We build setting and packing lines for brickworks, and each line needs a machine that carries whole layers of fired bricks from the table to a kiln car or pallet.
We want our own brick palletizing robot arm, complete with its gripper.

1. Volume is 200 a year. It is a premium product, since a stopped line costs more than the robot. The works is a machine builder with its own iron foundry; its boring heads end at 100 mm, and larger fits have to be ground.
2. Payload is 500 kg at the tool face, gripper included. Reach is 3,143 mm from the upright axis to the gripper's axis.
3. A layer is 72 perforated bricks of 2.8 kg, each 115 x 92 mm and 190 mm high. They stand in eight rows at 122.5 mm pitch, nine to a row, touching on their 115 mm faces. Rows differ by up to 5 mm in length.
4. Some layers leave out two bricks of each row for forks. Each opening is 107 mm wide and starts 230 mm from the layer's middle.
5. The load stays level throughout, and turns 90 degrees either way.
6. The layer's underside is set down anywhere from 300 to 1,400 mm above the floor, 2.0 to 2.5 m out. Stations stand all round, with no dead sector.
7. Main axes reach 85 degrees/s. Places repeat within 1 mm.
8. The base, with its sockets, fits 1,300 x 1,100 mm. The whole machine stays under our 3 t crane limit.
9. Supply is 400 V three-phase, 15 kVA, and air at 7 bar. Our control cabinet stands outside the fence, so all connections end at the base.
10. Brick dust and splashes: IP54.
11. If power or air fails, neither arm nor layer may drop. If control fails, solid stops catch the swing and the arms.

The designer's answer:

**What 500 kg at 3.14 m asks**

The shoulder axis can stand 390 mm in front of the upright axis, and the gripper's axis 255 mm beyond the wrist. That leaves 2,498 mm for two arms. Lengths of 1,220 and 1,300 mm give this when they open to 165 degrees, short of straight, so the linkage never locks.

The load's moment about the shoulder is 500 x 9.81 x 2.753 = 13,500 N m. About the upright axis its inertia is 500 x 3.143² = 4,940 kg m². A row of nine bricks weighs 9 x 2.8 x 9.81 = 247 N.

**Arm or gantry**

A gantry covering the same circle spans 6.3 m, and its legs stand where the cars come in. It also misses the base limit. A jointed arm on a pedestal serves all sides.

**Keeping the forearm's motor off the elbow**

With a motor at the elbow, the shoulder drive carries the load at the reach of both arms, 500 x 9.81 x 2.498 = 12,250 N m, before any iron is counted. Instead, two motors face each other on the shoulder axis. One turns the lower arm; the other turns a 410 mm crank, which pulls the forearm's tail through a rod. The shoulder drive (J2) then sees only the lower arm's lever, 500 x 9.81 x 1.22 = 5,980 N m from the load. The forearm drive (J3) sees 500 x 9.81 x 1.30 = 6,380 N m.

With the iron arms, I estimate 12,100 N m for J2 and 8,500 N m for J3. Each motor gives 42 x 270 x 0.8 = 9,070 N m through its reducer, which is rated at 9,000. J3 just fits by this estimate and J2 doesn't. Three nested springs behind the shoulder make up the difference. With the arm 75 degrees forward they pull about 15.9 kN at a lever of 205 mm, or 3,260 N m. J2 then holds 12,100 x sin 75 - 3,260 = 8,400 N m, its worst.

**The rod that has to bow**

At full reach the rod lies only 19.5 degrees off the crank's line. The forearm is then 7 degrees below level, so the rod's pull is 8,500 x cos 7 / (0.41 x sin 19.5) = 62 kN, and 128 kN at the drive's 17,500 N m peak. Its centre line then passes 137 mm from the shoulder axis, while the arm's hub has a radius of 165 mm. A straight rod hits the hub; the bowed one clears it by about 30 mm. A roller bearing between arm and crank keeps this pull off the reducers.

**Level without a fifth motor**

The load hangs 255 mm in front of the wrist pivot and tips it with 1,250 N m. A motor there would need its own reducer and brake, at the worst place for weight. Two levelling rods and a bell crank at the elbow hold the wrist parallel to the turret instead. At its worst angle, 18 degrees, the rear rod carries 1,250 / (0.5 x sin 18) = 8.1 kN from the load, so I size its pins for 10 kN.

**Swing and turn**

The upright axis (J1) has a motor, a 25:135 gear pair and a hollow reducer of 43, together 232:1. At 3,000 rpm this gives 42 x 232 x 0.8 = 7,800 N m, and I rate it at 7,400. Bringing the load alone to 85 degrees/s in one second takes 7,300 N m. The arms come on top, so starts use the 21,000 N m peak. The gripper's axis (J4) has 12 x 120 x 0.8 = 1,150 N m.

**Stops for more than a full turn**

A fixed stop would cost J1 a sector. A steel slug therefore pivots in a vee pocket on the pedestal, and a dog under the turret tips it to either side. J1 gets 185 degrees each way. The slug bears the drive's peak of 21,000 N m, as it first yields at about 24,000; in a full-speed overrun it bends, at 41,000, and one screw renews it.

J2 meets polyurethane buffers just past each end, and iron meets iron after 10 mm. Further buffers limit the fold between the arms.

**Gripping uneven rows**

Suction leaks through perforated bricks, so the gripper squeezes each row from its ends. Two 80 mm cylinders pull 2 x 0.7 x 0.785 x (80² - 25²) = 6,350 N, or 794 N a row on average. A lever and two links keep the jaws centred.

One stiff jaw would bear on the longest rows only. Each jaw therefore has nineteen separate spring-steel plates, 47 x 6 mm, with soft pads. Under 340 N a plate gives 340 x 221³ / (3 x 206,000 x 846) = 7 mm. I estimate that a row 6 mm short still gets 460 N, which needs a friction of 247 / (2 x 460) = 0.27 at rest, and 0.33 at full swing, with 1.48² x 3.143 = 6.9 m/s² outward. The pads' friction on brick is to be measured.

For layers with fork openings, four upright cylinders lower two padded bars, 98 mm wide over the pads. They slide 12 mm inward on their pins as the rows close up, so the squeeze doesn't bend the piston rods.

**Iron, steel and the 100 mm limit**

At 200 a year, patterns pay for themselves, and hollow arms with hubs, lugs and cable slots come out in one piece. The pedestal is cast iron; turret, arms, levers and rods are ductile iron. Sand casting asks for draft, even walls, about 12 to 18 mm in the pedestal and arms, and 4 mm of stock on faces. Seats above 100 mm are milled small and ground, the facing pairs of turret and lower arm in one holding.

Pins and stub shafts are turned from quenched and tempered 42CrMo4. The gripper frame is welded from mild-steel sections and plate, and its rail seats are milled afterwards. Covers and trays are laser-cut.

Motors, reducers, bearings, seals, cylinders, rails and valves are bought. Tapered roller bearings, set by shims or locknuts, take the play out of the pivots.

**Cables through the middle**

The cables and the air hose start at the pedestal's panel and rise through the hollow J1. A free spiral 1,310 mm long takes the turn, at 185 / 1.31 = 141 degrees a metre. Wrist cables and air hose run inside the arms, crossing each pivot near its axis. A rotary joint passes air and signals through J4.

**Building and servicing it**

The order is pedestal, J1 reducer, turret, then lower arm and crank together between the cheeks. Shoulder reducers go in from outside, followed by motor plates and motors. Balancer, forearm, drive rod, bell crank, wrist, levelling rods, gripper and harness follow. Flanged pins have jacking threads or a puller thread. Pairs of gauge holes mark each axis's zero. The gripper parts at one plug, one air fitting and twelve bolts.

**Check against the brief**

- Volume and price: not costed. Larger fits are ground, as asked.
- Payload: the drives hold 500 kg at rest, with 8,400 and 8,500 N m against the motors' 53 x 270 x 0.8 = 11,400. The rated 9,000 leaves only 6% over estimated weights, so both moments have to be worked out again from the finished model. With solid pad blocks the gripper is estimated at 300 kg and the bricks weigh 202 kg, which is 2 kg too much. Two 28 mm bores across each of the 38 aluminium blocks take off 38 x 0.15 = 5.7 kg, which leaves 496 kg in all. To be tested: the gripper must be weighed, and may come to 298 kg.
- Reach: met, 3,143 mm.
- Uneven rows: to be tested with real bricks. Fork openings: at nominal brick sizes each bar has 4 mm free on its inner side and 5 mm on the outer; to be tested with uneven rows.
- Level load and turning: met, by the linkage and 360 degrees each way.
- Set-down height: met; the underside reaches 1,620 mm at 2.5 m out. At 300 mm the arms fold to 65 degrees at 2.0 m and 95 at 2.5 m, within 27 to 165.
- All-round service: met, 370 degrees.
- Speed: met in short moves only, at 85 x 270 / 6 = 3,825 rpm of the motors' 4,000. J2 and J3 pass their motors' rated speed above 67 degrees/s, and J1 above 77. Repeatability: to be tested.
- Base: met, 1,143 x 940 mm. Mass: met, 2,584 kg.
- Supply: air met at 7 bar; the 15 kVA is to be tested on a working cycle. J2 alone, raising the load at 85 degrees/s, takes 8,400 x 1.48 / 0.8 = 15.5 kW, so how the cabinet covers or limits such peaks must be settled first.
- IP54: missed so far. The pedestal's panel and covers lie on cast faces, so their gaskets are soft foam, 5 mm thick and squeezed to 3. Six screws keep each cover's thin plate from bowing off its gasket. The foot stands on four pads, which leave a 6 mm gap above the floor; a foam strip closes it. The gap round the cables in the waist tube is still open. How to close it without hindering the cables' twist has to be worked out; then the robot is to be tested.
- Power or air failure: every motor has a brake and the valves have check valves. J2's and J3's brakes must hold 8,500 / 270 = 31 N m, which I have yet to specify; holding time is to be tested.
- Solid stops: J1's slug bears its drive's peak; its full-speed overrun, J2's stops and the fold's buffers are to be tested; missed for J3's own ends, which only the controller guards. It alone also keeps the gripper off the robot. The crank needs buffered stops on the turret just past both ends; their room, and the blow on the drive rod and its pins, have to be worked out. If the gripper does strike the robot, the fence keeps people clear, and both must be checked before the next run. This stays open until J3's stops, or further ones, prevent it. After a full-speed crash into J2's stops, castings and reducer need inspection; the force once iron meets iron is still to be calculated, before that test.

Heavy hubs in the forearm may keep small shrinkage voids, so the first castings are to be X-rayed.

I haven't yet put J3's stops or the waist tube's seal into the model below. Both hold up its release.

design.py (build123d, millimetres) builds the pieces and their assembly, and ends with product, the parts list, where each made piece names the folder of its shop programs. Its other words: bodies: what moves as one, the first standing still; joins: how the copies of a body hold; joints: a tree, each at 0 in the pose drawn; stops: copies that meet at the end of a range; loops: pins that close a linkage; couples: gears, screws, belts and cables; followers: pushed along until they touch; springs: their two ends; order: each copy with the way it comes from, and how far; show: about six seconds of the product at work; stands: false if it is held, hung or bolted down; mounted: what a wall, door or bench holds; pushed: stays until it is moved on; yearly: how many are made in a year; spec: the ratings, loads, sizes and flows of such a product; drives: what moves each axis; tools: tool points with their payload; unit: two parts of one bought reducer or screw; harnesses: wires and cables with their ends, holds and runs, cut to length. Part 1 of 5:

FILE: design.py
"""Four-axis palletizing robot, 500 kg payload and 3143 mm reach, with a pneumatic brick clamp."""
import math
from collections import namedtuple
from contextlib import contextmanager
from functools import cache

from build123d import *


# ---------------------------------------------------------------- axes and links
SHOULDER_OUT, SHOULDER_UP = 390, 1110
LOWER_ARM, FOREARM, WRIST_OUT = 1220, 1300, 255
TAIL, TAIL_ANGLE = 410, 175.5  # crank and forearm tail, from the forearm's line
FRONT_LEVER, FRONT_ANGLE = 550, 33
REAR_LEVER, REAR_ANGLE = 500, 152
LEAN, DROOP, TWIST = 36, 30, -26  # J2 from upright, J3 below level, J4
J1_LIMIT, J2_LIMITS, J3_LIMITS, J4_LIMIT = 185, (-44, 100), (-10, 126), 360
FOLD_LIMITS = (27, 165)  # the angle between the arms
PAYLOAD, AIR_BAR = 500, 7

# ---------------------------------------------------------------- foundry and fits
DRAFT, STOCK, LEAD_IN, EDGE_BREAK = 1.2, 4, 1, 0.5
SLIP, EASY, PRESS = 0.04, 0.2, 0.1  # off, off and on the shaft's diameter
TIGHT, SLIDE = 0.04, 0.02  # bearing rings: P7 in the housing, g6 on the shaft, so that a cone follows the nut or shim that sets it
DIAMOND_LAND, DIAMOND_PRESS = 2, 0.02  # beside a dowel or spigot, a diamond pin only clocks the piece, and takes up 0.1 either way in the distance of its hole
PITCH = {3: 0.5, 4: 0.7, 5: 0.8, 6: 1, 8: 1.25, 10: 1.5, 12: 1.75, 16: 2, 20: 2.5, 24: 3}
TAP_DRILL = {3: 2.5, 4: 3.3, 5: 4.2, 6: 5, 8: 6.8, 10: 8.5, 12: 10.2, 16: 14, 20: 17.5, 24: 21}
CLEAR = {3: 3.4, 4: 4.5, 5: 5.5, 6: 6.6, 8: 9, 10: 11, 12: 13.5, 16: 17.5, 20: 24}

# ---------------------------------------------------------------- waist
PEDESTAL_TOP, TABLE_TOP = 475, 700
FOOT = (1090, 940, 36)
J1_CARRIER, J1_CASE, J1_FLANGE, J1_SPIGOT = 430, 490, 570, 300
J1_FLANGE_UP, J1_GEAR_UP = 100, 165  # above the pedestal
J1_MOTOR_UP, J1_MOTOR_ANGLE = 718, 160
J1_TUBE = 100  # the cable tube
# J1 turns more than once round, so its stop is a slug that the table's dog tips over to either flank of a vee pocket. It bears the drive's peak.
# In an overrun at full speed it bends, at 41 kN m about J1, takes up 11 kJ, and is renewed from the rear
SLUG, SLUG_RADIUS, SLUG_PIVOT, SLUG_LENGTH, SLUG_TAIL, SLUG_SWING, SLUG_PLAY = 65, 355, 345, 325, 30, 27, 1.5
SLUG_PIN, SLUG_PIN_LENGTH, DOG, DOG_REACH = 25, 120, 60, 415
Mesh = namedtuple("Mesh", "module pinion wheel width ratio")
J1_MESH, J4_MESH = Mesh(2.5, 25, 135, 25, 43), Mesh(2, 27, 90, 20, 36)
BACKLASH = 0.12

# ---------------------------------------------------------------- shoulder; z runs along its axis, toward the J2 motor
RING, CHEEK_BORE = 486, 400
ARM_FACE, CRANK_FACE = 209, -185  # where the reducer cases are bolted on
CASE_FLANGE, CASE_BODY, CARRIER = 395, 335, 295
CASE_THICK, CARRIER_UP, CHEEK_UP, MOTOR_UP, PLATE_UP = 35, 100, 125, 151, 161  # from those faces
SHOULDER_RATIO, SHOULDER_TORQUES = 270, (9000, 17500)  # N m rated, and for starting and stopping
TRUNNION, BALANCER_Z = (-770, 120), 125
BALANCER_CRANK, BALANCER_ANGLE, BALANCER_PIN, BALANCER_PIN_CIRCLE = 205, 81, 25, 46
RING_FLAT, BALANCER_EYE_WIDE, THRUST_GAP, THRUST_FACE, THRUST_PROUD = 122, 36, 2, 50, 3
# The buffers are met just past the ends of travel. They stand in pockets or beside a heel, so that iron meets iron before they are crushed.
STOP_BUFFER, STOP_POCKET, STOP_STROKE = (50, 40), (62, 26), 10
STOP_ANGLE, STOP_LEVER, STOP_FACE = 45, 203, -124

# ---------------------------------------------------------------- pivots
Bearing = namedtuple("Bearing", "bore outside width")
BEARINGS = {32010: Bearing(50, 80, 20), 32013: Bearing(65, 100, 23), 32018: Bearing(90, 140, 32)}
HUB_BEARING, HUB_FACE = Bearing(80, 140, 40), -113  # between lower arm and crank, it keeps the drive rod's pull off the reducers
SHIM = 2  # under each stub's flange, ground to the measured gap less the bearings' preload
SEALS = {60: (80, 8), 80: (100, 10), 100: (120, 12), 110: (140, 10)}  # shaft: outside, width
ELBOW_EAR, ELBOW_GAP, ELBOW_HUB, ELBOW_SINK, ELBOW_SEAT = 190, 120, 112, 28, 44
WRIST_EAR, WRIST_GAP, WRIST_HUB, WRIST_SINK, WRIST_SEAT = 138, 78, 72, 24, 35
ELBOW_RECESS, WRIST_RECESS = 176, 134
EAR_GREASE, ELBOW_GREASE_Z, WRIST_GREASE_Z = 90, 140, 96  # angle and level of the nipple in each ear
LEVER, EYE_GAP, EYE = 50, 5, 84  # a rod end: lever's thickness, gap, eye's width
Pin = namedtuple("Pin", "name cap bearing body lever boss flange screw screws circle seat nut pitch")
LIGHT_PIN = Pin("Link pin", "Rod cap", 32010, 60, LEVER, 118, 110, 8, 6, 86, 36, 11, 1.5)  # for the levelling rods' 10 kN
HEAVY_PIN = Pin("Drive pin", "Bell cap", 32013, 80, 80, 128, 124, 10, 8, 102, 39, 12, 2)  # for the drive rod's 62 kN at full reach, 128 kN at the drive's peak
TAIL_Z, CRANK_Z, BELL_Z, WRIST_LEVER_Z = 55, -119, -320, -218  # the near face of each lever
BELL_HUB_Z, BELL_SEATS = -230, (35, 45)

# ---------------------------------------------------------------- wrist; heights from its pivot
DECK_UNDER, DECK_TOP, J4_MOTOR_ANGLE = -82, 8, -74
J4_CASE, J4_CASE_THICK, J4_SPIGOT, J4_CARRIER, J4_GEAR_UP, J4_TUBE = 310, 56, 250, 220, 31, 60
CARRIER_Z, FLANGE_Z, FLANGE, FLANGE_SPIGOT = -140, -165, 300, 200
J4_GAUGE, J4_TUBE_TOP, SWIVEL_STAY = 30, DECK_TOP + 22, 58
Motor = namedtuple("Motor", "square flange length cap pilot circle screw shaft reach key ring")
BIG_MOTOR = Motor(174, 18, 230, 50, 114.3, 200, 12, 35, 79, (10, 8, 50), 125)
SMALL_MOTOR = Motor(130, 14, 145, 40, 110, 145, 8, 24, 60, (8, 7, 36), 116)

# ---------------------------------------------------------------- gripper; heights from the wrist pivot
ADAPTER_RING, ADAPTER_TUBE, TOP_PLATE = (310, 15), (219, 8, 85), (420, 15)
FRAME_Z = FLANGE_Z - ADAPTER_RING[1] - ADAPTER_TUBE[2] - TOP_PLATE[1]
MAIN_BEAM, BEAM_X, BEAM_LENGTH, RAIL_SEAT = (60, 80, 5), 170, 884, (40, 15)
RAIL_Z = FRAME_Z - MAIN_BEAM[1] - RAIL_SEAT[1]
RAIL_HIGH, SADDLE_THICK, SADDLE_SEAT, CARRIAGE_Y = 36, 8, (74, 2), (-335, -240)  # size 25 profile rail
JAW_Z = RAIL_Z - RAIL_HIGH - SADDLE_THICK
JAW_Y, JAW_ANGLE, JAW_OPENS, JAW_SPARE = -472, (80, 8), 45, 20
PLATE, PLATE_PITCH, PLATE_PLACES, PLATE_GAP = (47, 340, 6), 49, 20, 5
# Each row of bricks has two whole plates at each end. The plates give 6.8 a side and the pads 1.5 (microcellular polyurethane, 0.1 MPa at 10 % squeeze).
# The weakest row gets 680 N, 460 N if it is 6 shorter than the others and 350 N if 9 shorter; it needs 247 N at rest.
BLOCK, PAD_THICK = (45, 114, 40), 20
CLAMP_X, CLAMP_Y, CLAMP_Z = 305, -440, -345
LIFT_X, LIFT_Y, LIFT_TOP, LIFT_PIN_Z, LIFT_STROKE = 510, 280, -80, -513, 160
POST, POST_X, CROSS_X, FRAME_TUBE = (40, 70, 5), 456, 385, (50, 50, 4)
BAR, BAR_LENGTH, BAR_Z = (70, 100, 4), 970, -520
BAR_PAD = (60, 96, 12)  # one to each row of bricks
BAR_OUT, LIFT_EYE, FORK_OUT, FLOAT_SPRING, FLOAT_FREE = 3, 16, 24, (20, 1.2, 2.5), 29  # the spring's outside, wire and coils
BRICK, BRICK_ROWS, BRICK_PITCH, BRICK_Z = (115, 92, 190), (8, 9), 122.5, -788
LAYER_X = PLATE_PITCH / 2  # the layer is taken so far off the middle that the gap in the jaws lies between two rows


# ---------------------------------------------------------------- drawing aids
ADD, CUT, KEEP = Mode.ADD, Mode.SUBTRACT, Mode.INTERSECT
UP, DOWN = 1, -1
O = (0, 0)


def polar(r, angle, at=O):
    return at[0] + r * math.cos(math.radians(angle)), at[1] + r * math.sin(math.radians(angle))


def circle_of(d, count, first=0, at=O):
    return [polar(d / 2, first + 360 * k / count, at) for k in range(count)]


def grid_of(wide, high, at=O):
    return [(at[0] + i * wide / 2, at[1] + j * high / 2) for i in (-1, 1) for j in (-1, 1)]


def row_of(pitch, count):
    return [(k - (count - 1) / 2) * pitch for k in range(count)]


def bearing_to(a, b):
    return math.degrees(math.atan2(b[1] - a[1], b[0] - a[0]))


def oblong(x0, x1, y0, y1, r=0):
    return [(x0, y0, r), (x1, y0, r), (x1, y1, r), (x0, y1, r)]


Round = namedtuple("Round", "x y r")  # an outline wraps it; hollow where r is negative


def heading(a, b):
    """The direction of the straight that runs from one Round to the next."""
    return bearing_to(a, b) - math.degrees(math.asin(round((b.r - a.r) / math.dist(a[:2], b[:2]), 12)))


def outline(corners, inset=0):
    """A face, anticlockwise through corners (x, y, fillet) and Rounds, drawn in by inset."""
    pegs = [c if isinstance(c, Round) else Round(c[0], c[1], 0) for c in corners]
    ways = [heading(a, b) for a, b in zip(pegs, pegs[1:] + pegs[:1])]
    arcs = []
    for k, corner in enumerate(corners):
        come, r = ways[k - 1], corner[2]
        if isinstance(corner, Round):
            turn, centre = (ways[k] - come) % 360 - 360 * (r < 0), corner[:2]
        else:
            turn = (ways[k] - come + 180) % 360 - 180
            r = math.copysign(r, turn)
            centre = polar(r / math.cos(math.radians(turn / 2)), come + turn / 2 + 90, corner)
        arcs.append([polar(r - inset, come - 90 + turn * part, centre) for part in (0, 0.5, 1)])
    edges = []
    for arc, following in zip(arcs, arcs[1:] + arcs[:1]):
        if math.dist(arc[0], arc[1]) > 1e-6:
            edges.append(Edge.make_three_point_arc(*arc))
        if math.dist(arc[2], following[0]) > 1e-6:
            edges.append(Edge.make_line(arc[2], following[0]))
    return Face(Wire(edges))


def prism(corners, z0, z1, mode=ADD, plane=Plane.XY, inset=0, edge=0):
    """An outline extruded from z0 to z1, with a radius on the edges of both ends."""
    with BuildPart(mode=Mode.PRIVATE) as piece:
        extrude(Pos(0, 0, z0) * outline(corners, inset), z1 - z0, dir=(0, 0, 1))
        if edge:
            ends = piece.edges().group_by(Axis.Z)
            fillet(ends[0] + ends[-1], edge)
    add(plane * piece.part, mode=mode)


def block(x0, x1, y0, y1, z0, z1, r=0, mode=ADD, edge=0):
    prism(oblong(x0, x1, y0, y1, r), z0, z1, mode, edge=edge)


def slab(corners, z0, z1, parting, edge=0, mode=ADD, plane=Plane.XY, inset=0):
    """An outline that is widest at the parting and drafted toward z0 and z1, where its edges are rounded."""
    levels = sorted({z0, parting, z1})
    rims = [Pos(0, 0, z) * outline(corners, inset + abs(z - parting) * math.tan(math.radians(DRAFT))) for z in levels]
    with BuildPart(mode=Mode.PRIVATE) as piece:
        loft(rims, ruled=True)
        if edge:
            ends = piece.edges().group_by(Axis.Z)
            fillet([e for z, end in ((z0, ends[0]), (z1, ends[-1])) if z != parting for e in end], edge)
    add(plane * piece.part, mode=mode)


def spun(profile):
    """A solid of revolution about z through (diameter, z)."""
    return Solid.revolve(Face(Wire.make_polygon([(d / 2, 0, z) for d, z in profile])), 360, Axis.Z)


def turned(profile, points=(O,), mode=ADD, plane=Plane.XY):
    add([plane * Pos(*p) * spun(profile) for p in points], mode=mode)


def drum(d, z0, z1, points=(O,), mode=ADD, plane=Plane.XY, bore=0):
    turned([(bore, z0), (d, z0), (d, z1), (bore, z1)], points, mode, plane)


def boss(d, root, tip, points=(O,), mode=ADD, plane=Plane.XY):
    """A drafted round boss, d across at its tip."""
    turned([(0, root), (d + 2 * abs(tip - root) * math.tan(math.radians(DRAFT)), root), (d, tip), (0, tip)], points, mode, plane)


def stepped(z, steps, bore=False, ease=0.5):
    """The (diameter, z) line of a shaft or bore that rises from z by steps (diameter, top), each lip chamfered."""
    line, way = [], -1 if bore else 1
    for k, (d, top) in enumerate(steps):
        low = d and (k == 0 or way * (d - steps[k - 1][0]) > 2 * ease)
        high = d and (k == len(steps) - 1 or way * (d - steps[k + 1][0]) > 2 * ease)
        ramp = 3 * (k > 0 and abs(d - steps[k - 1][0]) < 0.5)
        line += [(d - way * 2 * ease, z), (d, z + ease)] if low else [(d, z + ramp)]
        line += [(d, top - ease), (d - way * 2 * ease, top)] if high else [(d, top)]
        z = top
    return line


Turning = namedtuple("Turning", "outside inside reliefs")


def turning(z, outside, inside=None, ease=0.5, reliefs=()):
    return Turning(stepped(z, outside, ease=ease), stepped(z, inside or [(0, outside[-1][1])], True, ease), reliefs)


def lathe(shape):
    turned(shape.outside + shape.inside[::-1])
    for d, z0, z1 in shape.reliefs:
        drum(2 * d, z0, z1, mode=CUT, bore=d)


def creases(part, over=20):
    """The edges at which two faces meet at an angle."""
    sides = {}
    for face in part.faces():
        for edge in face.edges():
            sides.setdefault(edge, []).append(face.normal_at(edge @ 0.5))
    return [edge for edge, normals in sides.items() if len(normals) == 2 and normals[0].get_angle(normals[1]) > over]


def limb(side, plan, parting, edge, wall=0):
    """An arm that follows one outline from the side and another from above, drafted, with rounded edges; with wall, the room inside it."""
    with BuildPart(mode=Mode.PRIVATE) as piece:
        slab(side, parting - 260, parting + 260, parting, inset=wall)
        prism(plan, -400, 400, KEEP, Plane.XZ, wall)
        fillet(creases(piece.part), edge)
    add(piece.part)


# Machined features. Each starts at a level of its plane and is cut from its side, UP or DOWN.
Cut = namedtuple("Cut", "kind side level d depth points inner plane")


def faced(side, level, d, points=(O,), inner=0, plane=Plane.XY, stock=STOCK):
    return Cut("face", side, level + side * (stock + 1), d, stock + 1, points, inner, plane)


def thrust_face(side, level, at):
    """A raised face inside a fork, cut with the flank of an end mill that comes from +y."""
    return faced(side, level, THRUST_FACE + 2, [at])._replace(kind="flank")


def thrust_boss(side, level, at):
    boss(THRUST_FACE, level - side * (THRUST_PROUD + 1), level + side * STOCK, [at])


def spigot(side, level, d, inner, high):
    return Cut("spigot", side, level + side * high, d, high, (O,), inner, Plane.XY)


def seat(side, level, d, depth, points=(O,), cored=0, plane=Plane.XY):
    return Cut("seat", side, level, d, depth, points, cored, plane)


def sunk(side, level, d, depth, points=(O,), cored=0, plane=Plane.XY):
    return Cut("pocket", side, level, d, depth, points, cored, plane)


def rim(side, level, d, points=(O,), plane=Plane.XY):
    """The chamfer round a faced boss."""
    return Cut("rim", side, level, d, LEAD_IN, points, 0, plane)


def brim(level, corners, root):
    """The chamfer round the faced top of a drafted lug."""
    return Cut("brim", UP, level, 0, LEAD_IN, corners, (level - root) * math.tan(math.radians(DRAFT)), Plane.XY)


def lip(side, level, d, points=(O,)):
    """The chamfer at a pocket's mouth."""
    return Cut("lip", side, level, d, EDGE_BREAK, points, 0, Plane.XY)


def o_ring_groove(level, bore, points=(O,), side=UP):
    """For a cord of 3, squeezed by a quarter."""
    return Cut("groove", side, level, bore + 6, 2.3, points, bore - 2.4, Plane.XY)


def drilled(side, level, d, depth, points, plane=Plane.XY):
    return Cut("drill", side, level, d, depth, points, 0, plane)


def reamed(side, level, d, depth, points, plane=Plane.XY):
    return Cut("ream", side, level, d, depth, points, d - (0.5 if d > 13 else 0.2), plane)


def tapped(side, level, d, depth, points, plane=Plane.XY):
    return Cut("tap", side, level, d, depth, points, TAP_DRILL[d], plane)


def radial(angle, at=O, plane=Plane.XY):
    """The plane for holes that run toward an axis from that angle; its y lies along the axis."""
    return Plane(plane.location * Pos(*at) * Rot(0, 0, angle) * Plane.YZ.location)


def gauge_hole(r, angle, z, at=O):
    """One on each side of an axis. They line up at its zero, where a two-pin gauge enters both and the encoder is set"""
    return reamed(UP, r, 6, 8, [(0, z)], radial(angle, at))


def grease_port(r, angle, z, deep, at=O, plane=Plane.XY):
    side = radial(angle, at, plane)
    return [drilled(UP, r, 6, deep, [(0, z)], side), tapped(UP, r, 8, 10, [(0, z)], side)]


def drill_depth(cut):
    return cut.depth + (3 * PITCH[cut.d] if cut.kind == "tap" else 0.5 * (cut.kind == "ream"))


def machine(cuts):
    chips = []
    for cut in cuts:
        d, deep, inner = cut.d, cut.depth, cut.inner
        if cut.kind == "brim":
            top, foot, beyond = (Pos(0, 0, cut.level - down) * outline(cut.points, inner + inset) for down, inset in ((0, deep), (2 * deep, -deep), (2 * deep, -2 * deep)))
            chips.append(Solid.extrude(beyond, (0, 0, 2 * deep)) - Solid.make_loft([foot.outer_wire(), top.outer_wire()], True))
            continue
        if cut.kind in ("tap", "ream"):
            section = [(0, 0), (d, 0), (d, deep), (inner, deep), (inner, drill_depth(cut)), (0, drill_depth(cut) + 0.3 * inner)]
        elif cut.kind == "drill":
            section = [(0, 0), (d, 0), (d, deep), (0, deep + 0.3 * d)]
        elif cut.kind == "seat":
            section = [(0, 0), (d + 2 * LEAD_IN, 0), (d, LEAD_IN), (d, deep), (0, deep)]
        elif cut.kind == "rim":
            section = [(d - 2 * deep, 0), (d + 2 * deep, 0), (d + 2 * deep, 2 * deep)]
        elif cut.kind == "lip":
            section = [(d - 2 * deep, 0), (d + 2 * deep, 0), (d - 2 * deep, 2 * deep)]
        else:
            inner *= cut.kind != "pocket"
            section = [(inner, 0), (d, 0), (d, deep), (inner, deep)]
        chips += [mouth * spun([(across, -down) for across, down in section]) for mouth in mouths(cut)]
    if chips:
        add(chips, mode=CUT)


def mouths(cut):
    """The place of each hole, with z pointing out of it."""
    return [cut.plane.location * Pos(x, y, cut.level) * Rot(90 - 90 * cut.side, 0, 0) for x, y in cut.points]


def threads_of(cuts):
    return [{"male": False, "d": c.d, "pitch": PITCH[c.d], "from": list(m.position), "to": list((m * Pos(0, 0, -c.depth)).position)}
            for c in cuts if c.kind == "tap" for m in mouths(c)]


def thread(d, pitch, z0, z1, male=True):
    return {"male": male, "d": d, "pitch": pitch, "from": [0, 0, z0], "to": [0, 0, z1]}


def centres(mesh):
    return mesh.module * (mesh.pinion + mesh.wheel) / 2


def motor_seat(motor, level, at, angle, cored):
    """Pilot, O-ring groove and screw holes of a servo flange."""
    return [seat(UP, level, motor.pilot, 7, [at], cored), o_ring_groove(level, motor.ring, [at]),
            tapped(UP, level, motor.screw, 2 * motor.screw - 2, circle_of(motor.circle, 4, angle + 45, at))]


def pin_seat(side, level, at, plane=Plane.XY, pin=LIGHT_PIN):
    """Both faces, the bore and the screws for a pin whose flange lies on that side."""
    return [faced(side, level, pin.boss + 6, [at], 40, plane), faced(-side, level - side * pin.lever, pin.boss + 6, [at], 40, plane),
            seat(side, level, pin.body, pin.lever + 0.5, [at], pin.body - 2 * STOCK, plane),
            tapped(side, level, pin.screw, 2 * pin.screw + 2, circle_of(pin.circle, pin.screws, 0, at), plane)]


def pin_boss(near, at, plane=Plane.XY, pin=LIGHT_PIN, to_parting=LEVER / 2):
    for tip in (near + STOCK, near - pin.lever - STOCK):
        boss(pin.boss, near - to_parting, tip, [at], plane=plane)


def pin_core(near, at, plane=Plane.XY, pin=LIGHT_PIN, to_parting=LEVER / 2):
    for tip in (near + 30, near - pin.lever - 30):
        boss(pin.body - 2 * STOCK, near - to_parting, tip, [at], plane=plane)


def balancer_screws(at=O):
    return circle_of(BALANCER_PIN_CIRCLE, 4, 45, at)


Clip = namedtuple("Clip", "bore wide screw out")  # a rubber-lined P-clip, DIN 3016-1, whose eye stands that far out from its screw
ARM_CLIP, TRUNK_CLIP, CLIP_FOOT, CLIP_LINING = Clip(22, 18, 6, 22), Clip(40, 25, 8, 33), 2, 3
Hold = namedtuple("Hold", "clip plane bond")  # a clip's place on a casting: x along the harness, z along the screw; an earth screw may stand at x = bond


def hold_at(clip, eye, along, up, bond=0):
    return Hold(clip, Plane(Plane(eye, along, up).location * Pos(0, -clip.out, -clip.bore / 2 - CLIP_LINING)), bond)


def hold_holes(*holds):
    return [tapped(UP, 0, d, 2 * d, [(x, 0)], hold.plane) for hold in holds for d, x in [(hold.clip.screw, 0), (6, hold.bond)][:1 + bool(hold.bond)]]


def hold_rib(hold, high, mode=ADD):
    half = hold.clip.screw + 2
    prism(oblong(min(hold.bond, 0) - half - 2, max(hold.bond, 0) + half + 2, -half, half, 5), -high, 0, mode, hold.plane)


def cast(skin, room, cuts):
    add(skin)
    add(room, mode=CUT)
    machine(cuts)


# ---------------------------------------------------------------- pedestal
PEDESTAL_ROWS = [(30, 400, 350, 110), (200, 362, 326, 160), (340, 300, 284, 215), (445, 243, 243, 232)]  # height, half length, half width, corner
PEDESTAL_WALL, PEDESTAL_NECK, ANCHOR_BOSS = 18, 466, 166
GASKET = 3  # soft foam, 5 thick before it is squeezed, which makes up for the cast faces
PANEL_X, PANEL_UP, PANEL, PANEL_WINDOW = -FOOT[0] / 2 - 2, 175, (330, 240, 4), (270, 180)
PANEL_SCREWS = [(y, PANEL_UP + z) for y in (-150, 0, 150) for z in (-106, 106)]
ANCHOR_PADS = grid_of(FOOT[0] - 190, FOOT[1] - 190)
ANCHORS = [(x + k * math.copysign(35, x), y - k * math.copysign(35, y)) for x, y in ANCHOR_PADS for k in (-1, 1)]
J1_CARRIER_SCREWS = circle_of(385, 18)
FOOT_HOLD = hold_at(TRUNK_CLIP, (-355, -10, 180), (*polar(1, 140), 0), (0, 0, -1))
STOP_REAR, STOP_RIM = -SLUG_RADIUS - 67, 430
COVER, COVER_Y, COVER_UP, COVER_SCREWS = (304, 224, 3), 356, 160, [(x, z) for x in (-141, 0, 141) for z in (-100, 100)]  # over the hand holes
EARTH_X, EARTH_Y, EARTH_UP, EARTH_PITCH = -400, -115, 150, 100  # the earth bar's post, whose face is masked from paint
PEDESTAL_PORTS = drilled(UP, FOOT[2], 8.5, FOOT[2], grid_of(480, FOOT[1] - 100))  # fixture holes
PEDESTAL_CUTS = [
    faced(DOWN, 0, 176, ANCHOR_PADS), faced(UP, PEDESTAL_TOP, 476, inner=70), rim(DOWN, 0, ANCHOR_BOSS, ANCHOR_PADS), rim(UP, PEDESTAL_TOP, PEDESTAL_NECK),
    PEDESTAL_SEAT := seat(UP, PEDESTAL_TOP, J1_SPIGOT, 9, cored=84), seat(UP, PEDESTAL_TOP - 9, J1_TUBE, 31, cored=84),
    tapped(UP, PEDESTAL_TOP, 16, 32, J1_CARRIER_SCREWS), drilled(DOWN, 0, CLEAR[20], FOOT[2] + 2, ANCHORS),
    SLUG_HOLE := drilled(DOWN, STOP_REAR, SLUG_PIN, SLUG_PIN_LENGTH + 1, [(0, SLUG_PIVOT)], Plane.YZ), tapped(DOWN, STOP_REAR + SLUG_PIN_LENGTH, 20, 38, SLUG_HOLE.points, Plane.YZ),
    drilled(DOWN, STOP_REAR, 16, 36, [(0, SLUG_PIVOT - 38)], Plane.YZ),  # drains the stop's pocket
    *(COVER_HOLES := [tapped(s, s * COVER_Y, 6, 12, [(x, COVER_UP + z) for x, z in COVER_SCREWS], Plane.XZ) for s in (UP, DOWN)]),
    *hold_holes(FOOT_HOLD), gauge_hole(234, 90, PEDESTAL_TOP - 14), PANEL_HOLES := tapped(DOWN, PANEL_X, 6, 14, PANEL_SCREWS, Plane.YZ),
    EARTH_HOLES := tapped(DOWN, EARTH_X, 6, 14, circle_of(EARTH_PITCH, 2, 90, (EARTH_Y, EARTH_UP)), Plane.YZ)]


def flare(rows, wall=0):
    loft([Pos(0, 0, z) * outline(oblong(-x, x, -y, y, r), wall) for z, x, y, r in rows])


@cache
def pedestal_skin():
    with BuildPart() as p:
        slab(oblong(-FOOT[0] / 2, FOOT[0] / 2, -FOOT[1] / 2, FOOT[1] / 2, 90), 6, FOOT[2], 6, edge=8)
        boss(ANCHOR_BOSS, 6, -STOCK, ANCHOR_PADS)
        flare(PEDESTAL_ROWS)
        boss(PEDESTAL_NECK, 440, PEDESTAL_TOP + STOCK)
        prism(oblong(-168, 168, 20, PANEL_UP + 123, 20), PANEL_X, -250, plane=Plane.YZ)
        prism(oblong(-COVER[0] / 2 - 4, COVER[0] / 2 + 4, 20, COVER_UP + COVER[1] / 2 + 4, 20), -COVER_Y, COVER_Y, plane=Plane.XZ)
        prism([(-150, 290, 0), (150, 290, 0), (135, STOP_RIM, 12), (-135, STOP_RIM, 12)], STOP_REAR, -2 * SLUG_RADIUS - STOP_REAR, plane=Plane.YZ)  # tower for the stop
        low, high = (polar(along, 90 - SLUG_SWING, polar(SLUG / 2, -SLUG_SWING, (0, SLUG_PIVOT))) for along in (0, SLUG_LENGTH))
        cheeks = -SLUG_RADIUS - SLUG / 2 - SLUG_PLAY, SLUG / 2 + SLUG_PLAY - SLUG_RADIUS
        prism([(*low, 0), (*high, 0), (-high[0], high[1], 0), (-low[0], low[1], 0)], *cheeks, CUT, Plane.YZ)
        drum(round(math.hypot(SLUG, 2 * SLUG_TAIL)) + 6, *cheeks, SLUG_HOLE.points, CUT, Plane.YZ)
        for side in (-1, 1):
            prism([(side * y, z, r) for y, z, r in ((84, 304, 12), (160, 304, 0), (160, 392, 0), (106, 392, 12), (84, 350, 20))][::side], *cheeks, CUT, Plane.YZ)
        for x, y in ANCHOR_PADS:  # corner ribs
            loft([Rot(0, 0, bearing_to(O, (x, y))) * Pos(0, 0, z) * outline(oblong(370, out, -half, half)) for z, out, half in ((30, 560, 13), (270, 378, 7))])
    return p.part


@cache
def pedestal_room():
    with BuildPart() as p:
        flare(PEDESTAL_ROWS, PEDESTAL_WALL)
        block(-500, 500, -500, 500, PEDESTAL_TOP - 48, 600, mode=CUT)
        slab(oblong(-365, 365, -315, 315, 110), -40, 50, 6)
        boss(J1_TUBE - 12, 400, PEDESTAL_TOP + 40)
        wide, high = PANEL_WINDOW
        prism(oblong(-150, 150, FOOT[2], PANEL_UP + 105, 20), PANEL_X + 22, -200, plane=Plane.YZ)
        prism(oblong(-wide / 2, wide / 2, PANEL_UP - high / 2, PANEL_UP + high / 2, 20), PANEL_X - 40, -200, plane=Plane.YZ)
        prism([(-130, 70, 25), (130, 70, 25), (130, 250, 90), (-130, 250, 90)], -420, 420, plane=Plane.XZ)  # hand holes
        x, y, z = FOOT_HOLD.plane.origin
        block(x - 16, x + 16, -160, 160, z, z + 26, mode=CUT)  # cable bridge
        drum(50, -SLUG_RADIUS, -270, SLUG_HOLE.points, CUT, Plane.YZ)
        block(EARTH_X, EARTH_X + 24, -160, EARTH_Y + 14, 20, EARTH_UP + 66, mode=CUT)
    return p.part


def make_pedestal():
    with BuildPart() as p:
        cast(pedestal_skin(), pedestal_room(), [PEDESTAL_PORTS, *PEDESTAL_CUTS])
    return p.part


# ---------------------------------------------------------------- waist table
J1_MOTOR = polar(centres(J1_MESH), J1_MOTOR_ANGLE)
TABLE_SEAT = PEDESTAL_TOP + J1_FLANGE_UP
TABLE_PADS = circle_of(690, 4, 45)
TURRET_SCREWS = [polar(345, corner + off) for corner in (45, 135, 225, 315) for off in (-8, 0, 8)]
TURRET_DOWELS = circle_of(760, 2, 45)
J1_CASE_SCREWS = [s for s in circle_of(530, 18) if math.dist(s, J1_MOTOR) > 140]
TABLE_CUTS = [
    sunk(DOWN, TABLE_SEAT - 26, J1_FLANGE + 6, 26, cored=J1_CASE - 12), TABLE_BORE := seat(DOWN, TABLE_SEAT, J1_CASE, 20, cored=J1_CASE - 12),
    sunk(DOWN, TABLE_TOP - 28, 28, 3, TURRET_SCREWS),
    faced(UP, TABLE_TOP, 132, TABLE_PADS), faced(UP, J1_MOTOR_UP, 250, [J1_MOTOR], 60), *motor_seat(BIG_MOTOR, J1_MOTOR_UP, J1_MOTOR, J1_MOTOR_ANGLE, 76),
    faced(UP, TABLE_TOP + 8, 160, inner=100), seat(UP, TABLE_TOP + 8, SEALS[100][0], SEALS[100][1], cored=104),
    sunk(UP, TABLE_TOP + 1, 28, 21, J1_CASE_SCREWS), drilled(UP, TABLE_TOP - 20, CLEAR[16], 107, J1_CASE_SCREWS),
    drilled(UP, TABLE_TOP, CLEAR[16], 27, TURRET_SCREWS), reamed(UP, TABLE_TOP, 12, 15, TURRET_DOWELS), gauge_hole(301, 90, TABLE_SEAT + 12)]
TABLE_GREASE = tapped(UP, TABLE_TOP - 4, 8, 26, circle_of(370, 3, -10))


@cache
def table_skin():
    plate = oblong(-318, 318, -308, 308, 70)
    with BuildPart() as p:
        boss(126, TABLE_TOP - 10, TABLE_TOP + STOCK, TABLE_PADS)
        prism(plate, TABLE_TOP - 20, TABLE_TOP + 20, KEEP, inset=4)
        slab(plate, TABLE_TOP - 27, TABLE_TOP - 4, TABLE_TOP - 27)
        boss(600, TABLE_TOP - 27, TABLE_SEAT - 25)
        for z0, z1, edge in ((TABLE_SEAT - 24, TABLE_TOP - 27, 20), (TABLE_TOP - 27, TABLE_TOP - 16, 0)):  # dog
            slab(oblong(256, DOG_REACH, -DOG / 2, DOG / 2, 25), z0, z1, TABLE_TOP - 27, edge)
        boss(150, TABLE_TOP - 10, TABLE_TOP + 8 + STOCK)
        slab(oblong(-90, 90, -90, 90, 24), TABLE_TOP - 10, J1_MOTOR_UP + STOCK, TABLE_TOP - 10, plane=Plane(Pos(*J1_MOTOR) * Rot(0, 0, J1_MOTOR_ANGLE)))
    return p.part


@cache
def table_room():
    low, roof = TABLE_SEAT - STOCK, TABLE_TOP - 26
    with BuildPart() as p:
        turned([(0, low - 60), (J1_FLANGE - 5, low - 60), (J1_FLANGE - 2, low), (J1_CASE - 8, low), (J1_CASE - 8, low + 22), (J1_CASE + 8, low + 22),
                (J1_CASE + 8, roof - 10), (J1_CASE - 12, roof), (110, roof), (106, roof + 75), (0, roof + 75)])
        boss(78, roof - 10, roof + 75, [J1_MOTOR])
    return p.part


def make_waist_table():
    with BuildPart() as p:
        cast(table_skin(), table_room(), [TABLE_GREASE, *TABLE_CUTS])
    return p.part


# ---------------------------------------------------------------- turret; origin on the shoulder axis, y up
FLOOR = TABLE_TOP - SHOULDER_UP
ON_TABLE = Plane((-SHOULDER_OUT, 0, 0), (1, 0, 0), (0, 1, 0))
NEAR_CHEEK, FAR_CHEEK = ARM_FACE + CHEEK_UP, CRANK_FACE - CHEEK_UP
CHEEK_THICK, TOE = 94, (-66, FLOOR + 4)
SLOPE = heading(Round(*TOE, 0), Round(0, 0, RING / 2))
NEAR_FRONT = [(*TOE, 12), Round(0, 0, RING / 2), (-115, 218, 150), (-305, 218, 12), (-305, TOE[1], 12)]
NEAR_REAR = [(-280, -250, 20), (-280, 214, 20), (-800, 240, 150), (-845, 90, 100), (-775, -185, 50), (-620, -250, 60)]
NEAR_FOOT = oblong(-530, -285, TOE[1] + 1, -140, 14)
FAR_SIDE = [(*TOE, 12), Round(0, 0, RING / 2), (-205, 150, 80), (-610, 150, 40), (-800, -10, 40), (-800, -70, 40), (-690, -330, 60), (-690, TOE[1], 12)]
NEAR_WINDOW, FAR_WINDOW = oblong(-475, -335, -340, -195, 40), oblong(-500, -300, -330, -110, 50)
BRACKET_PAD, BRACKET_BOSS, TRUNNION_BOSS = (-441, 70), 146, 92
BRACKET_SCREWS, BRACKET_DOWELS = grid_of(76, 76, BRACKET_PAD), circle_of(84, 2, 0, BRACKET_PAD)
PLATE_SCREWS = circle_of(444, 12, 15)
TURRET_HOLDS = [hold_at(TRUNK_CLIP, (-SHOULDER_OUT, -245, 0), (0, -1, 0), (0, 0, 1)), hold_at(ARM_CLIP, (-268, -124, 0), (*polar(1, 20), 0), (*polar(1, 110), 0), 24)]
# The robot is lifted, folded up, by four eyebolts DIN 580 M24 in the rings and cheeks, which come out before it runs
EYEBOLTS = [(0, RING / 2 - 3, NEAR_CHEEK - CHEEK_THICK / 2), (0, RING / 2 - 3, FAR_CHEEK + CHEEK_THICK / 2), (-560, 226, 284), (-560, 150, -276)]
LUG_GAP, LUG_THICK = RING_FLAT + THRUST_GAP, 26
TRUNNION_FACES = {side: BALANCER_Z + side * (LUG_GAP + LUG_THICK) for side in (UP, DOWN)}
ON_STOP = radial(STOP_ANGLE)
STOP_BACK, BACK_STOP = -24, (-234, 62)  # where the arm's own buffer lands when it leans back
TURRET_STOPS = [(-STOP_LEVER, z) for z in (55, 125)]
WINDOW_HOLDS = {"J2": Hold(ARM_CLIP, Plane((-300, -262, NEAR_CHEEK + 2), (*polar(1, 20), 0), (0, 0, 1)), 0),
                "J3": Hold(ARM_CLIP, Plane((-280, -232, FAR_CHEEK + STOCK), (*polar(1, 10), 0), (0, 0, -1)), 0)}
PIPS = {UP: (-45, 256), DOWN: (-30, -232)}  # angle and level, on the rings
CHEEK_SEATS = [seat(s, face, CHEEK_BORE, 20, cored=CHEEK_BORE - 12) for s, face in ((UP, NEAR_CHEEK), (DOWN, FAR_CHEEK))]
TURRET_CUTS = [
    faced(DOWN, FLOOR, 156, TABLE_PADS, plane=ON_TABLE),
    faced(UP, NEAR_CHEEK, RING + 8, inner=CHEEK_BORE - 14), CHEEK_SEATS[0],
    faced(UP, 322, 100, [TRUNNION]), seat(UP, 322, 80 - TIGHT, 6, [TRUNNION]), sunk(UP, 316, 64, 316 - TRUNNION_FACES[UP], [TRUNNION]),
    faced(DOWN, FAR_CHEEK, RING + 8, inner=CHEEK_BORE - 14), CHEEK_SEATS[1],
    faced(DOWN, FAR_CHEEK, 156, [BRACKET_PAD]), *[thrust_face(-s, BALANCER_Z + s * LUG_GAP, TRUNNION) for s in (UP, DOWN)],
    *[c for x, y, z in EYEBOLTS for spot in [[(x + SHOULDER_OUT, -z)]] for c in (faced(UP, y, 64, spot, plane=ON_TABLE), tapped(UP, y, 24, 44, spot, ON_TABLE))],
    tapped(DOWN, FLOOR, 16, 30, TURRET_SCREWS, ON_TABLE), reamed(DOWN, FLOOR, 12, 17, TURRET_DOWELS, ON_TABLE),
    tapped(UP, NEAR_CHEEK, 16, 32, PLATE_SCREWS), tapped(DOWN, FAR_CHEEK, 16, 32, PLATE_SCREWS),
    tapped(DOWN, FAR_CHEEK, 16, 40, BRACKET_SCREWS), reamed(DOWN, FAR_CHEEK, 12, 15, BRACKET_DOWELS),
    *[c for s, face in TRUNNION_FACES.items() for c in (reamed(s, face, BALANCER_PIN, LUG_THICK + 2, [TRUNNION]), tapped(s, face, 6, 14, balancer_screws(TRUNNION)))],
    *hold_holes(*TURRET_HOLDS, *WINDOW_HOLDS.values()), tapped(UP, NEAR_CHEEK + 2, 8, 16, [(-442, -366), (-396, -366)]),
    *[gauge_hole(RING / 2 + 5, *pip) for pip in PIPS.values()],
    rim(UP, NEAR_CHEEK, RING - 4), rim(DOWN, FAR_CHEEK, RING - 4), rim(UP, 322, TRUNNION_BOSS, [TRUNNION]), rim(DOWN, FAR_CHEEK, BRACKET_BOSS, [BRACKET_PAD]),
    TURRET_BUFFERS := tapped(UP, STOP_FACE - STOP_POCKET[1], 10, 15, TURRET_STOPS, ON_STOP)]


@cache
def turret_skin():
    near, far = NEAR_CHEEK - STOCK, FAR_CHEEK + STOCK
    x, y = TRUNNION
    with BuildPart() as p:
        slab(NEAR_FRONT, near - 28, near, near - 28, edge=6)
        slab(NEAR_REAR, 290, 314, 290, edge=10)
        slab(NEAR_FOOT, 296, near + 6, 296, edge=8)
        slab(oblong(-312, -288, -150, 216, 10), 300, near + 3, 300, edge=5)  # upright rib
        slab(FAR_SIDE, far, far + 26, far + 26, edge=6)
        for face, way in ((NEAR_CHEEK, 1), (FAR_CHEEK, -1)):
            inner = face - way * CHEEK_THICK
            turned([(0, inner), (RING - 10, inner), (RING + 2, inner + way * 6), (RING + 2, face - way * 42), (RING - 2, face - way * 40), (RING - 4, face + way * STOCK), (0, face + way * STOCK)])
        prism([(-400, -190, 30), (-300, -300, 30), (-150, -320, 0), (322, -320, 0), (322, 296, 0), (-310, 296, 40), (-400, 130, 30)], FLOOR + 5, FLOOR + 36, plane=ON_TABLE)
        prism(oblong(-299, 200, -185, 185, 30), FLOOR, FLOOR + 40, CUT, ON_TABLE)
        for sx, sy in grid_of(2, 2):  # pads on the table
            (x0, x1), (y0, y1) = sorted((sx * 190, sx * 298)), sorted((sy * 190, sy * 294))
            prism(oblong(x0, x1, y0, y1, 14), FLOOR - STOCK, FLOOR + 50, plane=ON_TABLE)
        apron = Plane((*TOE, 0), (0, 0, -1), (*polar(1, SLOPE - 90), 0))  # the sloping front wall, with its throat
        prism([(-318, 2, 0), (296, 2, 0), (296, 325, 0), (205, 325, 0), (110, 206, 70), (-236, 206, 35), (-236, 325, 0), (-318, 325, 0)], -24, -1, plane=apron)
        prism(oblong(-STOP_LEVER - 35, 38 - STOP_LEVER, -112, 245), STOP_FACE - 50, STOP_FACE, plane=ON_STOP)  # stop beam
        prism([(STOP_BACK, -340, 0), (40, -275, 0), (22, -214, 0), (-8, -180, 6), (STOP_BACK, -180, 4)], BACK_STOP[1] - 22, BACK_STOP[1] + 22)  # its rib
        drum(STOP_POCKET[0], STOP_FACE - STOP_POCKET[1], STOP_FACE + 5, TURRET_STOPS, CUT, ON_STOP)
        for angle, z in PIPS.values():
            boss(20, RING / 2 - 6, RING / 2 + 5, [(0, z)], plane=radial(angle))
        # The balancer's far lug stands on the floor and on a beam from cheek to cheek, and gives 0.2 at the full pull of 24 kN
        prism([(-790, FLOOR + 20, 0), (-690, FLOOR + 20, 0), (-704, -20, 0), (x + 45, y + 40, 30), (x - 45, y + 40, 30), (-840, -40, 60)],
              TRUNNION_FACES[DOWN], BALANCER_Z - LUG_GAP - THRUST_PROUD)
        prism([(-704, -290, 0), (-704, 300, 0), (-795, 300, 0), (-836, 40, 100), (-836, -60, 100), (-792, -290, 0)], 26, 54, plane=Plane.XZ)
        prism([(FLOOR + 20, -30, 0), (-50, -30, 0), (-50, 300, 0), (-170, 300, 0), (FLOOR + 20, 180, 0)], -770, -750, plane=Plane.YZ)
        boss(96, 300, BALANCER_Z + LUG_GAP + THRUST_PROUD, [TRUNNION])
        for side in (UP, DOWN):
            thrust_boss(-side, BALANCER_Z + side * LUG_GAP, TRUNNION)
        for x, y, z in EYEBOLTS[2:]:
            turned([(0, y - 80), (20, y - 80), (56, y - 50), (56, y + STOCK), (0, y + STOCK)], [(x + SHOULDER_OUT, -z)], plane=ON_TABLE)
        boss(TRUNNION_BOSS, 300, 322 + STOCK, [TRUNNION])
        boss(BRACKET_BOSS, far + 10, FAR_CHEEK - STOCK, [BRACKET_PAD])
        x, y, z = TURRET_HOLDS[0].plane.origin  # cable bridges
        arch = [(y - 46, -55, 40), (FLOOR + 20, -175, 0), (FLOOR + 20, -235, 0), (y - 22, -60, 60)]
        prism(arch + [(up, -across, r) for up, across, r in arch[::-1]], x - 8, x + 14, plane=Plane.YZ)
        block(x - 10, x + 12, y - 36, y + 14, z - 28, z, 5)
        prism(oblong(-34, 38, -22, 0, 4), -8, 8, plane=Plane(TURRET_HOLDS[1].plane.location * Rot(90, 0, 0)))
        drum(26, -290, 310, [tuple(TURRET_HOLDS[1].plane.from_local_coords((-23, 0, -22)))[:2]])
    return p.part


@cache
def turret_room():
    with BuildPart() as p:
        for face, way in ((NEAR_CHEEK, 1), (FAR_CHEEK, -1)):
            turned([(d, face + way * z) for d, z in ((0, 40), (CHEEK_BORE - 8, 40), (CHEEK_BORE - 8, -18), (CHEEK_BORE + 6, -18), (CHEEK_BORE + 8, -98), (0, -98))])
        prism(NEAR_WINDOW, 280, NEAR_CHEEK + 40)
        prism(FAR_WINDOW, FAR_CHEEK - 40, -270)
    return p.part


def make_turret():
    with BuildPart() as p:
        cast(turret_skin(), turret_room(), TURRET_CUTS)
    return p.part


# ---------------------------------------------------------------- motor plate; z from the reducer case's face
CARRIER_SCREWS, CASE_SCREWS = circle_of(264, 24, 7.5), circle_of(366, 24, 7.5)
PLATE_SINK, PLATE_RECESS, PLATE_GREASE_AT, GUARD_Y, GUARD_SCREWS = 17, 300, [(0, 105)], -172, row_of(30, 2)
PLATE_PORTS = tapped(UP, PLATE_UP - 2, 8, 50, circle_of(376, 8, 22.5))  # jacking holes
MOTOR_PLATE_CUTS = [
    faced(DOWN, CARRIER_UP - 6, 336, inner=280), *(PLATE_PILOTS := [seat(DOWN, CARRIER_UP - 6, CARRIER, 6, cored=60), spigot(DOWN, CHEEK_UP, RING + 8, CHEEK_BORE - SLIP, 13)]),
    sunk(DOWN, CARRIER_UP, 222, 3, cored=60), PLATE_GROOVE := o_ring_groove(CARRIER_UP, 234, side=DOWN),
    sunk(UP, PLATE_UP + 1, PLATE_RECESS, PLATE_UP + 1 - MOTOR_UP, cored=60), *motor_seat(BIG_MOTOR, MOTOR_UP, O, 0, 60),
    seat(UP, MOTOR_UP - 7, SEALS[60][0], 14, cored=60), drilled(UP, MOTOR_UP, CLEAR[12], MOTOR_UP - CARRIER_UP + 1, CARRIER_SCREWS),
    sunk(UP, PLATE_UP + 1, 26, PLATE_SINK + 1, PLATE_SCREWS), drilled(UP, PLATE_UP - PLATE_SINK, CLEAR[16], 21, PLATE_SCREWS),
    drilled(UP, MOTOR_UP, 5, MOTOR_UP - CARRIER_UP - 2, PLATE_GREASE_AT), PLATE_GREASE := tapped(UP, MOTOR_UP, 8, 12, PLATE_GREASE_AT),
    rim(DOWN, CHEEK_UP, RING + 1), lip(UP, PLATE_UP, PLATE_RECESS), lip(UP, PLATE_UP, 26, PLATE_SCREWS),
    tapped(UP, PLATE_UP, 6, 12, circle_of(444, 6)), GUARD_HOLES := tapped(UP, PLATE_UP, 6, 12, [(x, GUARD_Y) for x in GUARD_SCREWS])]


@cache
def motor_plate_skin():
    low, parting = CARRIER_UP - 6 - STOCK, CHEEK_UP - STOCK
    with BuildPart() as p:
        turned([(0, low + 6), (CARRIER - 10, low + 6), (CARRIER - 8, low), (324, low), (328, CHEEK_UP - 12), (CHEEK_BORE + 7, CHEEK_UP - 12), (CHEEK_BORE + 8, parting),
                (RING + 1, parting), (RING - 1, PLATE_UP - 3), (RING - 7, PLATE_UP), (PLATE_RECESS - 7, PLATE_UP), (PLATE_RECESS - 9, MOTOR_UP + STOCK), (0, MOTOR_UP + STOCK)])
        turned([(0, PLATE_UP - 2), (28, PLATE_UP - 2), (32, PLATE_UP), (0, PLATE_UP)], PLATE_PORTS.points, CUT)
    return p.part


@cache
def motor_plate_room():
    with BuildPart() as p:
        for tip in (CARRIER_UP - 40, PLATE_UP + 25):
            boss(66, CHEEK_UP - STOCK, tip)
    return p.part


def make_motor_plate():
    with BuildPart() as p:
        cast(motor_plate_skin(), motor_plate_room(), [PLATE_PORTS, *MOTOR_PLATE_CUTS])
    return p.part


# ---------------------------------------------------------------- lower arm; x toward the elbow, y to the rear
ARM_HUB, ARM_WALL, ARM_PARTING, FORK_ROOT = 165, 13, 30, 1045
ARM_FLANGE, FORK_BOSS, ARM_LUG_ROOT, ARM_LUG_FACE = 400, 194, 150, 270
ARM_SIDE = [Round(0, 0, ARM_HUB), (170, -166, 300), (450, -205, 900), (965, -192, 300), Round(LOWER_ARM, 0, 104), (1030, 54, 300), (840, 58, 1000), (620, 86, 1000), (400, 62, 250), (215, 150, 200)]
ARM_PLAN = [(-220, -113, 20), (370, -113, 400), (580, -172, 400), (780, -172, 300), (930, -186, 200), (1380, -186, 20),
            (1380, 186, 20), (970, 186, 300), (740, 145, 500), (480, 145, 500), (200, 200, 300), (-220, 200, 20)]

ARM_LUG = [(205, -135, 8), (262, -152, 12), (318, -30, 150), Round(290, 50, 40), (225, 50, 8)]
ARM_HOLES, ARM_HOLE, ARM_STOPS = [(490, ARM_PARTING), (745, ARM_PARTING)], 80, [(895, 10), (895, -80)]
ARM_HOLDS = [hold_at(ARM_CLIP, eye, (-1, 0, 0), (0, -1, 0), bond) for eye, bond in (((482, -55, 15), -24), ((745, -45, 24), 0))]  # under the hand holes
BALANCER_EYE = polar(BALANCER_CRANK, BALANCER_ANGLE)
ELBOW_AT = (LOWER_ARM, 0)
ELBOW_CIRCLE, ELBOW_FIRST, ELBOW_CAP_SCREWS = 142, 22.5, circle_of(185, 3, -15)
LEANT_BACK, LEANT_OVER = (Plane(Rot(0, 0, lean - 90)) for lean in (J2_LIMITS[0] - 1, J2_LIMITS[1] + 1))  # the turret's frame when the buffers land
OPEN_STOP, OPEN_STOP_FLOOR = (832, 6), 29
CLEVIS_GAP, CLEVIS_FACE = BALANCER_EYE_WIDE / 2 + THRUST_GAP, BALANCER_Z - 54


def ear_seat(side, ear, sink, gap, recess, body, screw, screws, at, plane=Plane.XY):
    """A fork's ear for a flanged stub shaft under a cap."""
    return [faced(side, ear, recess + 24, [at], recess - 14, plane), seat(side, ear, recess, sink, [at], body - 12, plane),
            seat(side, ear - side * sink, body, abs(ear) - sink - gap + 1, [at], body - 12, plane), tapped(side, ear - side * sink, screw, 2 * screw + 2, screws, plane)]


def stub_bores(ears):
    return [cut for cut in ears if cut.kind == "seat"][1::2]


def ear_core(side, ear, sink, gap, recess, body, at, plane=Plane.XY):
    rows = [(0, gap - 4), (body - 8, gap - 4), (body - 8, ear - sink + STOCK), (recess - 8, ear - sink + STOCK), (recess - 8, ear + 40), (0, ear + 40)]
    turned([(d, side * z) for d, z in rows], [at], plane=plane)


LOWER_ARM_CUTS = [
    faced(UP, ARM_LUG_FACE, 190, [(282, 20)]), faced(UP, ARM_LUG_FACE, 150, [(255, -95)]), lip(UP, ARM_LUG_FACE, RING + 14),
    brim(ARM_LUG_FACE, ARM_LUG, ARM_LUG_ROOT),
    faced(UP, ARM_FACE, 410, inner=CASE_BODY - 14), ARM_SEAT := seat(UP, ARM_FACE, CASE_BODY, CASE_THICK + 2, cored=CASE_BODY - 12),
    *(ELBOW_EAR_CUTS := [c for s in (UP, DOWN) for c in ear_seat(s, s * ELBOW_EAR, ELBOW_SINK, ELBOW_GAP, ELBOW_RECESS, 110, 10, circle_of(ELBOW_CIRCLE, 8, ELBOW_FIRST, ELBOW_AT), ELBOW_AT)]),
    *[thrust_face(-s, BALANCER_Z + s * CLEVIS_GAP, BALANCER_EYE) for s in (UP, DOWN)], *hold_holes(*ARM_HOLDS), tapped(UP, ELBOW_EAR, 4, 8, [(LOWER_ARM + x, y) for x, y in ELBOW_CAP_SCREWS]),
    faced(DOWN, HUB_FACE, 180, inner=120), HUB_SEAT := seat(DOWN, HUB_FACE, HUB_BEARING.outside + SLIP, HUB_BEARING.width + 2, cored=124),
    *(ARM_PLUGS := [seat(UP, level, ARM_HOLE, 17, [at], ARM_HOLE - 12, Plane.XZ) for at, level in zip(ARM_HOLES, (204, 199))]),
    sunk(UP, 198, 52, 7, ARM_STOPS, plane=Plane.XZ), ARM_BUMPERS := tapped(UP, 191, 10, 18, ARM_STOPS, Plane.XZ),
    tapped(UP, ARM_FACE, 12, 24, CASE_SCREWS), tapped(UP, ARM_LUG_FACE, 20, 30, [ARM_LUG[3][:2]]),
    reamed(UP, ARM_FACE, BALANCER_PIN, ARM_FACE - CLEVIS_FACE + 4, [BALANCER_EYE]), tapped(DOWN, CLEVIS_FACE, 6, 14, balancer_screws(BALANCER_EYE)),
    *(ARM_BUFFERS := [tapped(UP, STOP_BACK - STOP_BUFFER[1], 10, 15, [BACK_STOP], radial(0, O, LEANT_BACK)), tapped(DOWN, -OPEN_STOP_FLOOR, 10, 18, [OPEN_STOP], Plane.XZ)]),
    *(ELBOW_GREASE := [c for s in (UP, DOWN) for c in grease_port(104, EAR_GREASE, s * ELBOW_GREASE_Z, 51, ELBOW_AT)]),
    gauge_hole(201, PIPS[UP][0] - 90, 184), rim(UP, ARM_FACE, ARM_FLANGE), *[rim(s, s * ELBOW_EAR, FORK_BOSS, [ELBOW_AT]) for s in (UP, DOWN)]]


@cache
def lower_arm_skin():
    clevis = [(*polar(150, BALANCER_ANGLE - 26), 0), Round(*BALANCER_EYE, 34), (*polar(150, BALANCER_ANGLE + 26), 0)]
    with BuildPart() as p:
        limb(ARM_SIDE, ARM_PLAN, ARM_PARTING, 16)
        prism(oblong(FORK_ROOT, 1400, -ELBOW_GAP, ELBOW_GAP, 22), -300, 300, CUT, Plane.XZ)
        turned([(0, 149), (380, 149), (402, 157), (ARM_FLANGE, ARM_FACE + STOCK), (0, ARM_FACE + STOCK)])
        for side in (UP, DOWN):
            boss(FORK_BOSS, side * 160, side * (ELBOW_EAR + STOCK), [ELBOW_AT])
        boss(170, HUB_FACE + 8, HUB_FACE - STOCK)
        slab(ARM_LUG, ARM_LUG_ROOT, ARM_LUG_FACE + STOCK, ARM_LUG_ROOT)
        drum(RING + 14, ARM_FACE + 12, 300, mode=CUT)
        landing = STOP_FACE + STOP_BUFFER[1] - STOP_POCKET[1]
        strike = polar(landing, STOP_ANGLE)
        prism([(*polar(125, STOP_ANGLE - 90, strike), 0), (*polar(STOP_LEVER + 29, STOP_ANGLE - 90, strike), 5), (140, -190, 0)], -45, 150, plane=LEANT_OVER, edge=3)  # stop wedge
        prism(oblong(-STOP_LEVER - 20, 20 - STOP_LEVER, -30, 20, 5), STOP_FACE + STOP_STROKE, landing + 5, plane=radial(STOP_ANGLE, O, LEANT_OVER))  # its heel
        x, (y, z), heel, clear = STOP_BACK - STOP_BUFFER[1], BACK_STOP, STOP_BACK - STOP_STROKE, STOP_POCKET[0] / 2
        prism([(10, -158, 0), (x - 62, -92, 0), (x - 30, y - 15, 12), (x, y - 25, 3), (x, y + clear, 4), (heel, y + clear, 3), (heel, -168, 12)],
              z - 28, z + 28, plane=LEANT_BACK)  # rear stop lug, with a heel beside its buffer
        drum(STOP_POCKET[0], -90, -OPEN_STOP_FLOOR, [OPEN_STOP], CUT, Plane.XZ)
        turned([(0, 184), (30, 184), (18, 199), (0, 199)], [(835, s * 130) for s in (-1, 1)], plane=Plane.XZ)  # pips
        boss(20, 90, 104, [(0, s * ELBOW_GREASE_Z) for s in (UP, DOWN)], plane=radial(EAR_GREASE, ELBOW_AT))
        prism(clevis, CLEVIS_FACE, BALANCER_Z - CLEVIS_GAP - THRUST_PROUD)
        prism(clevis, BALANCER_Z + CLEVIS_GAP + THRUST_PROUD, 204)
        for side in (UP, DOWN):
            thrust_boss(-side, BALANCER_Z + side * CLEVIS_GAP, BALANCER_EYE)
    return p.part


@cache
def lower_arm_room():
    with BuildPart() as p:
        limb(ARM_SIDE, ARM_PLAN, ARM_PARTING, 8, ARM_WALL)
        block(FORK_ROOT - 22, 1400, -300, 300, -300, 300, mode=CUT)
        drum(440, 150, 300, mode=CUT)
        prism([(-120, -200, 0), (70, -200, 0), (70, -150, 0), (-120, -115, 0)], 0, 160, CUT, LEANT_BACK)  # the wall is thicker under the rear stop lug
        drum(190, -300, HUB_FACE + 50, mode=CUT)
        boss(128, HUB_FACE + 60, HUB_FACE - 30)
        for hold in ARM_HOLDS:
            hold_rib(hold, 140, CUT)
        drum(STOP_POCKET[0] + 2 * ARM_WALL, -90, 30 - OPEN_STOP_FLOOR, [OPEN_STOP], CUT, Plane.XZ)
        drum(ARM_HOLE - 2 * STOCK, 150, 260, ARM_HOLES, plane=Plane.XZ)
        for z0, z1 in ((-10, 100), (-70, -24)):
            prism(oblong(-110, 26, z0, z1, 14), 1000, FORK_ROOT + 60, plane=Plane.YZ)
        prism([(0, 0, 0), *[(*polar(215, a), 0) for a in (55, 110, 165, 225)]], -45, 25)  # cable slot in the hub
        drum(CASE_BODY - 8, ARM_FACE - CASE_THICK - 4, ARM_FACE + 40)
        for side in (UP, DOWN):
            ear_core(side, ELBOW_EAR, ELBOW_SINK, ELBOW_GAP, ELBOW_RECESS, 110, ELBOW_AT)
    return p.part


def make_lower_arm():
    with BuildPart() as p:
        cast(lower_arm_skin(), lower_arm_room(), LOWER_ARM_CUTS)
    return p.part


# ---------------------------------------------------------------- forearm; origin at the elbow, x toward the wrist
TAIL_AT, WRIST_AT = polar(TAIL, TAIL_ANGLE), (FOREARM, 0)
FOREARM_WALL, ELBOW_BOSS, WRIST_BOSS = 12, 200, 126
TAIL_NECK, TAIL_ROOT, TAIL_GUSSET = -330, (-255, 70), (-236, -92)  # seen from above: where the tail begins to thicken, and its near and far root
FOLD_PAD, FOLD_PAD_Z = (868, 922, -272, -225), (-92, 36)
FOREARM_SIDE = [Round(0, 0, 150), Round(305, -22, -132), (1170, -76, 300), Round(*WRIST_AT, 71), (1175, 46, 250), (430, 274, 600), (-150, 274, 150), (-262, 44, 36), (-150, 44, 20)]
FOREARM_PLAN = [(-320, -108, 20), (420, -108, 1500), (1150, -68, 1000), (1420, -68, 20), (1420, 68, 20), (1150, 68, 1000), (420, 108, 1500), (-320, 108, 20)]
FOREARM_HOLES = [(265, 190, -108), (580, 135, -99), (930, 35, -80)]
FOREARM_HOLDS = [hold_at(ARM_CLIP, (x - bond, y - bond / 3, z), (*polar(1, slope), 0), (0, 0, -1), bond)
                 for (x, y, _), z, slope, bond in zip(FOREARM_HOLES, (20, 0, -22), (15, -14, -12), (0, 0, 24))]
FOREARM_HOLE = 100  # hand holes in the far wall
SIDE_PAD, GEAR_PADS = (40, 186), (260, 680)
RIDGE = Plane(Pos(*FOREARM_SIDE[5][:2]) * Rot(0, 0, bearing_to(FOREARM_SIDE[5], FOREARM_SIDE[4])))
TAIL_SIDE = [Round(*TAIL_AT, 66), (-190, 50, 10), (-130, 215, 10)]
TAIL_PLAN = [(TAIL_AT[0], 0, 0), (TAIL_NECK, 0, 0), (*TAIL_GUSSET, 0), (-100, TAIL_GUSSET[1], 0),
             (-100, TAIL_ROOT[1], 0), (*TAIL_ROOT, 0), (TAIL_NECK, TAIL_Z - 6, 0), (TAIL_AT[0], TAIL_Z - 6, 0)]
TAIL_CORE_SIDE = [(-330, 21, 10), (-170, 86, 10), (-170, 171, 10), (-330, 106, 10)]
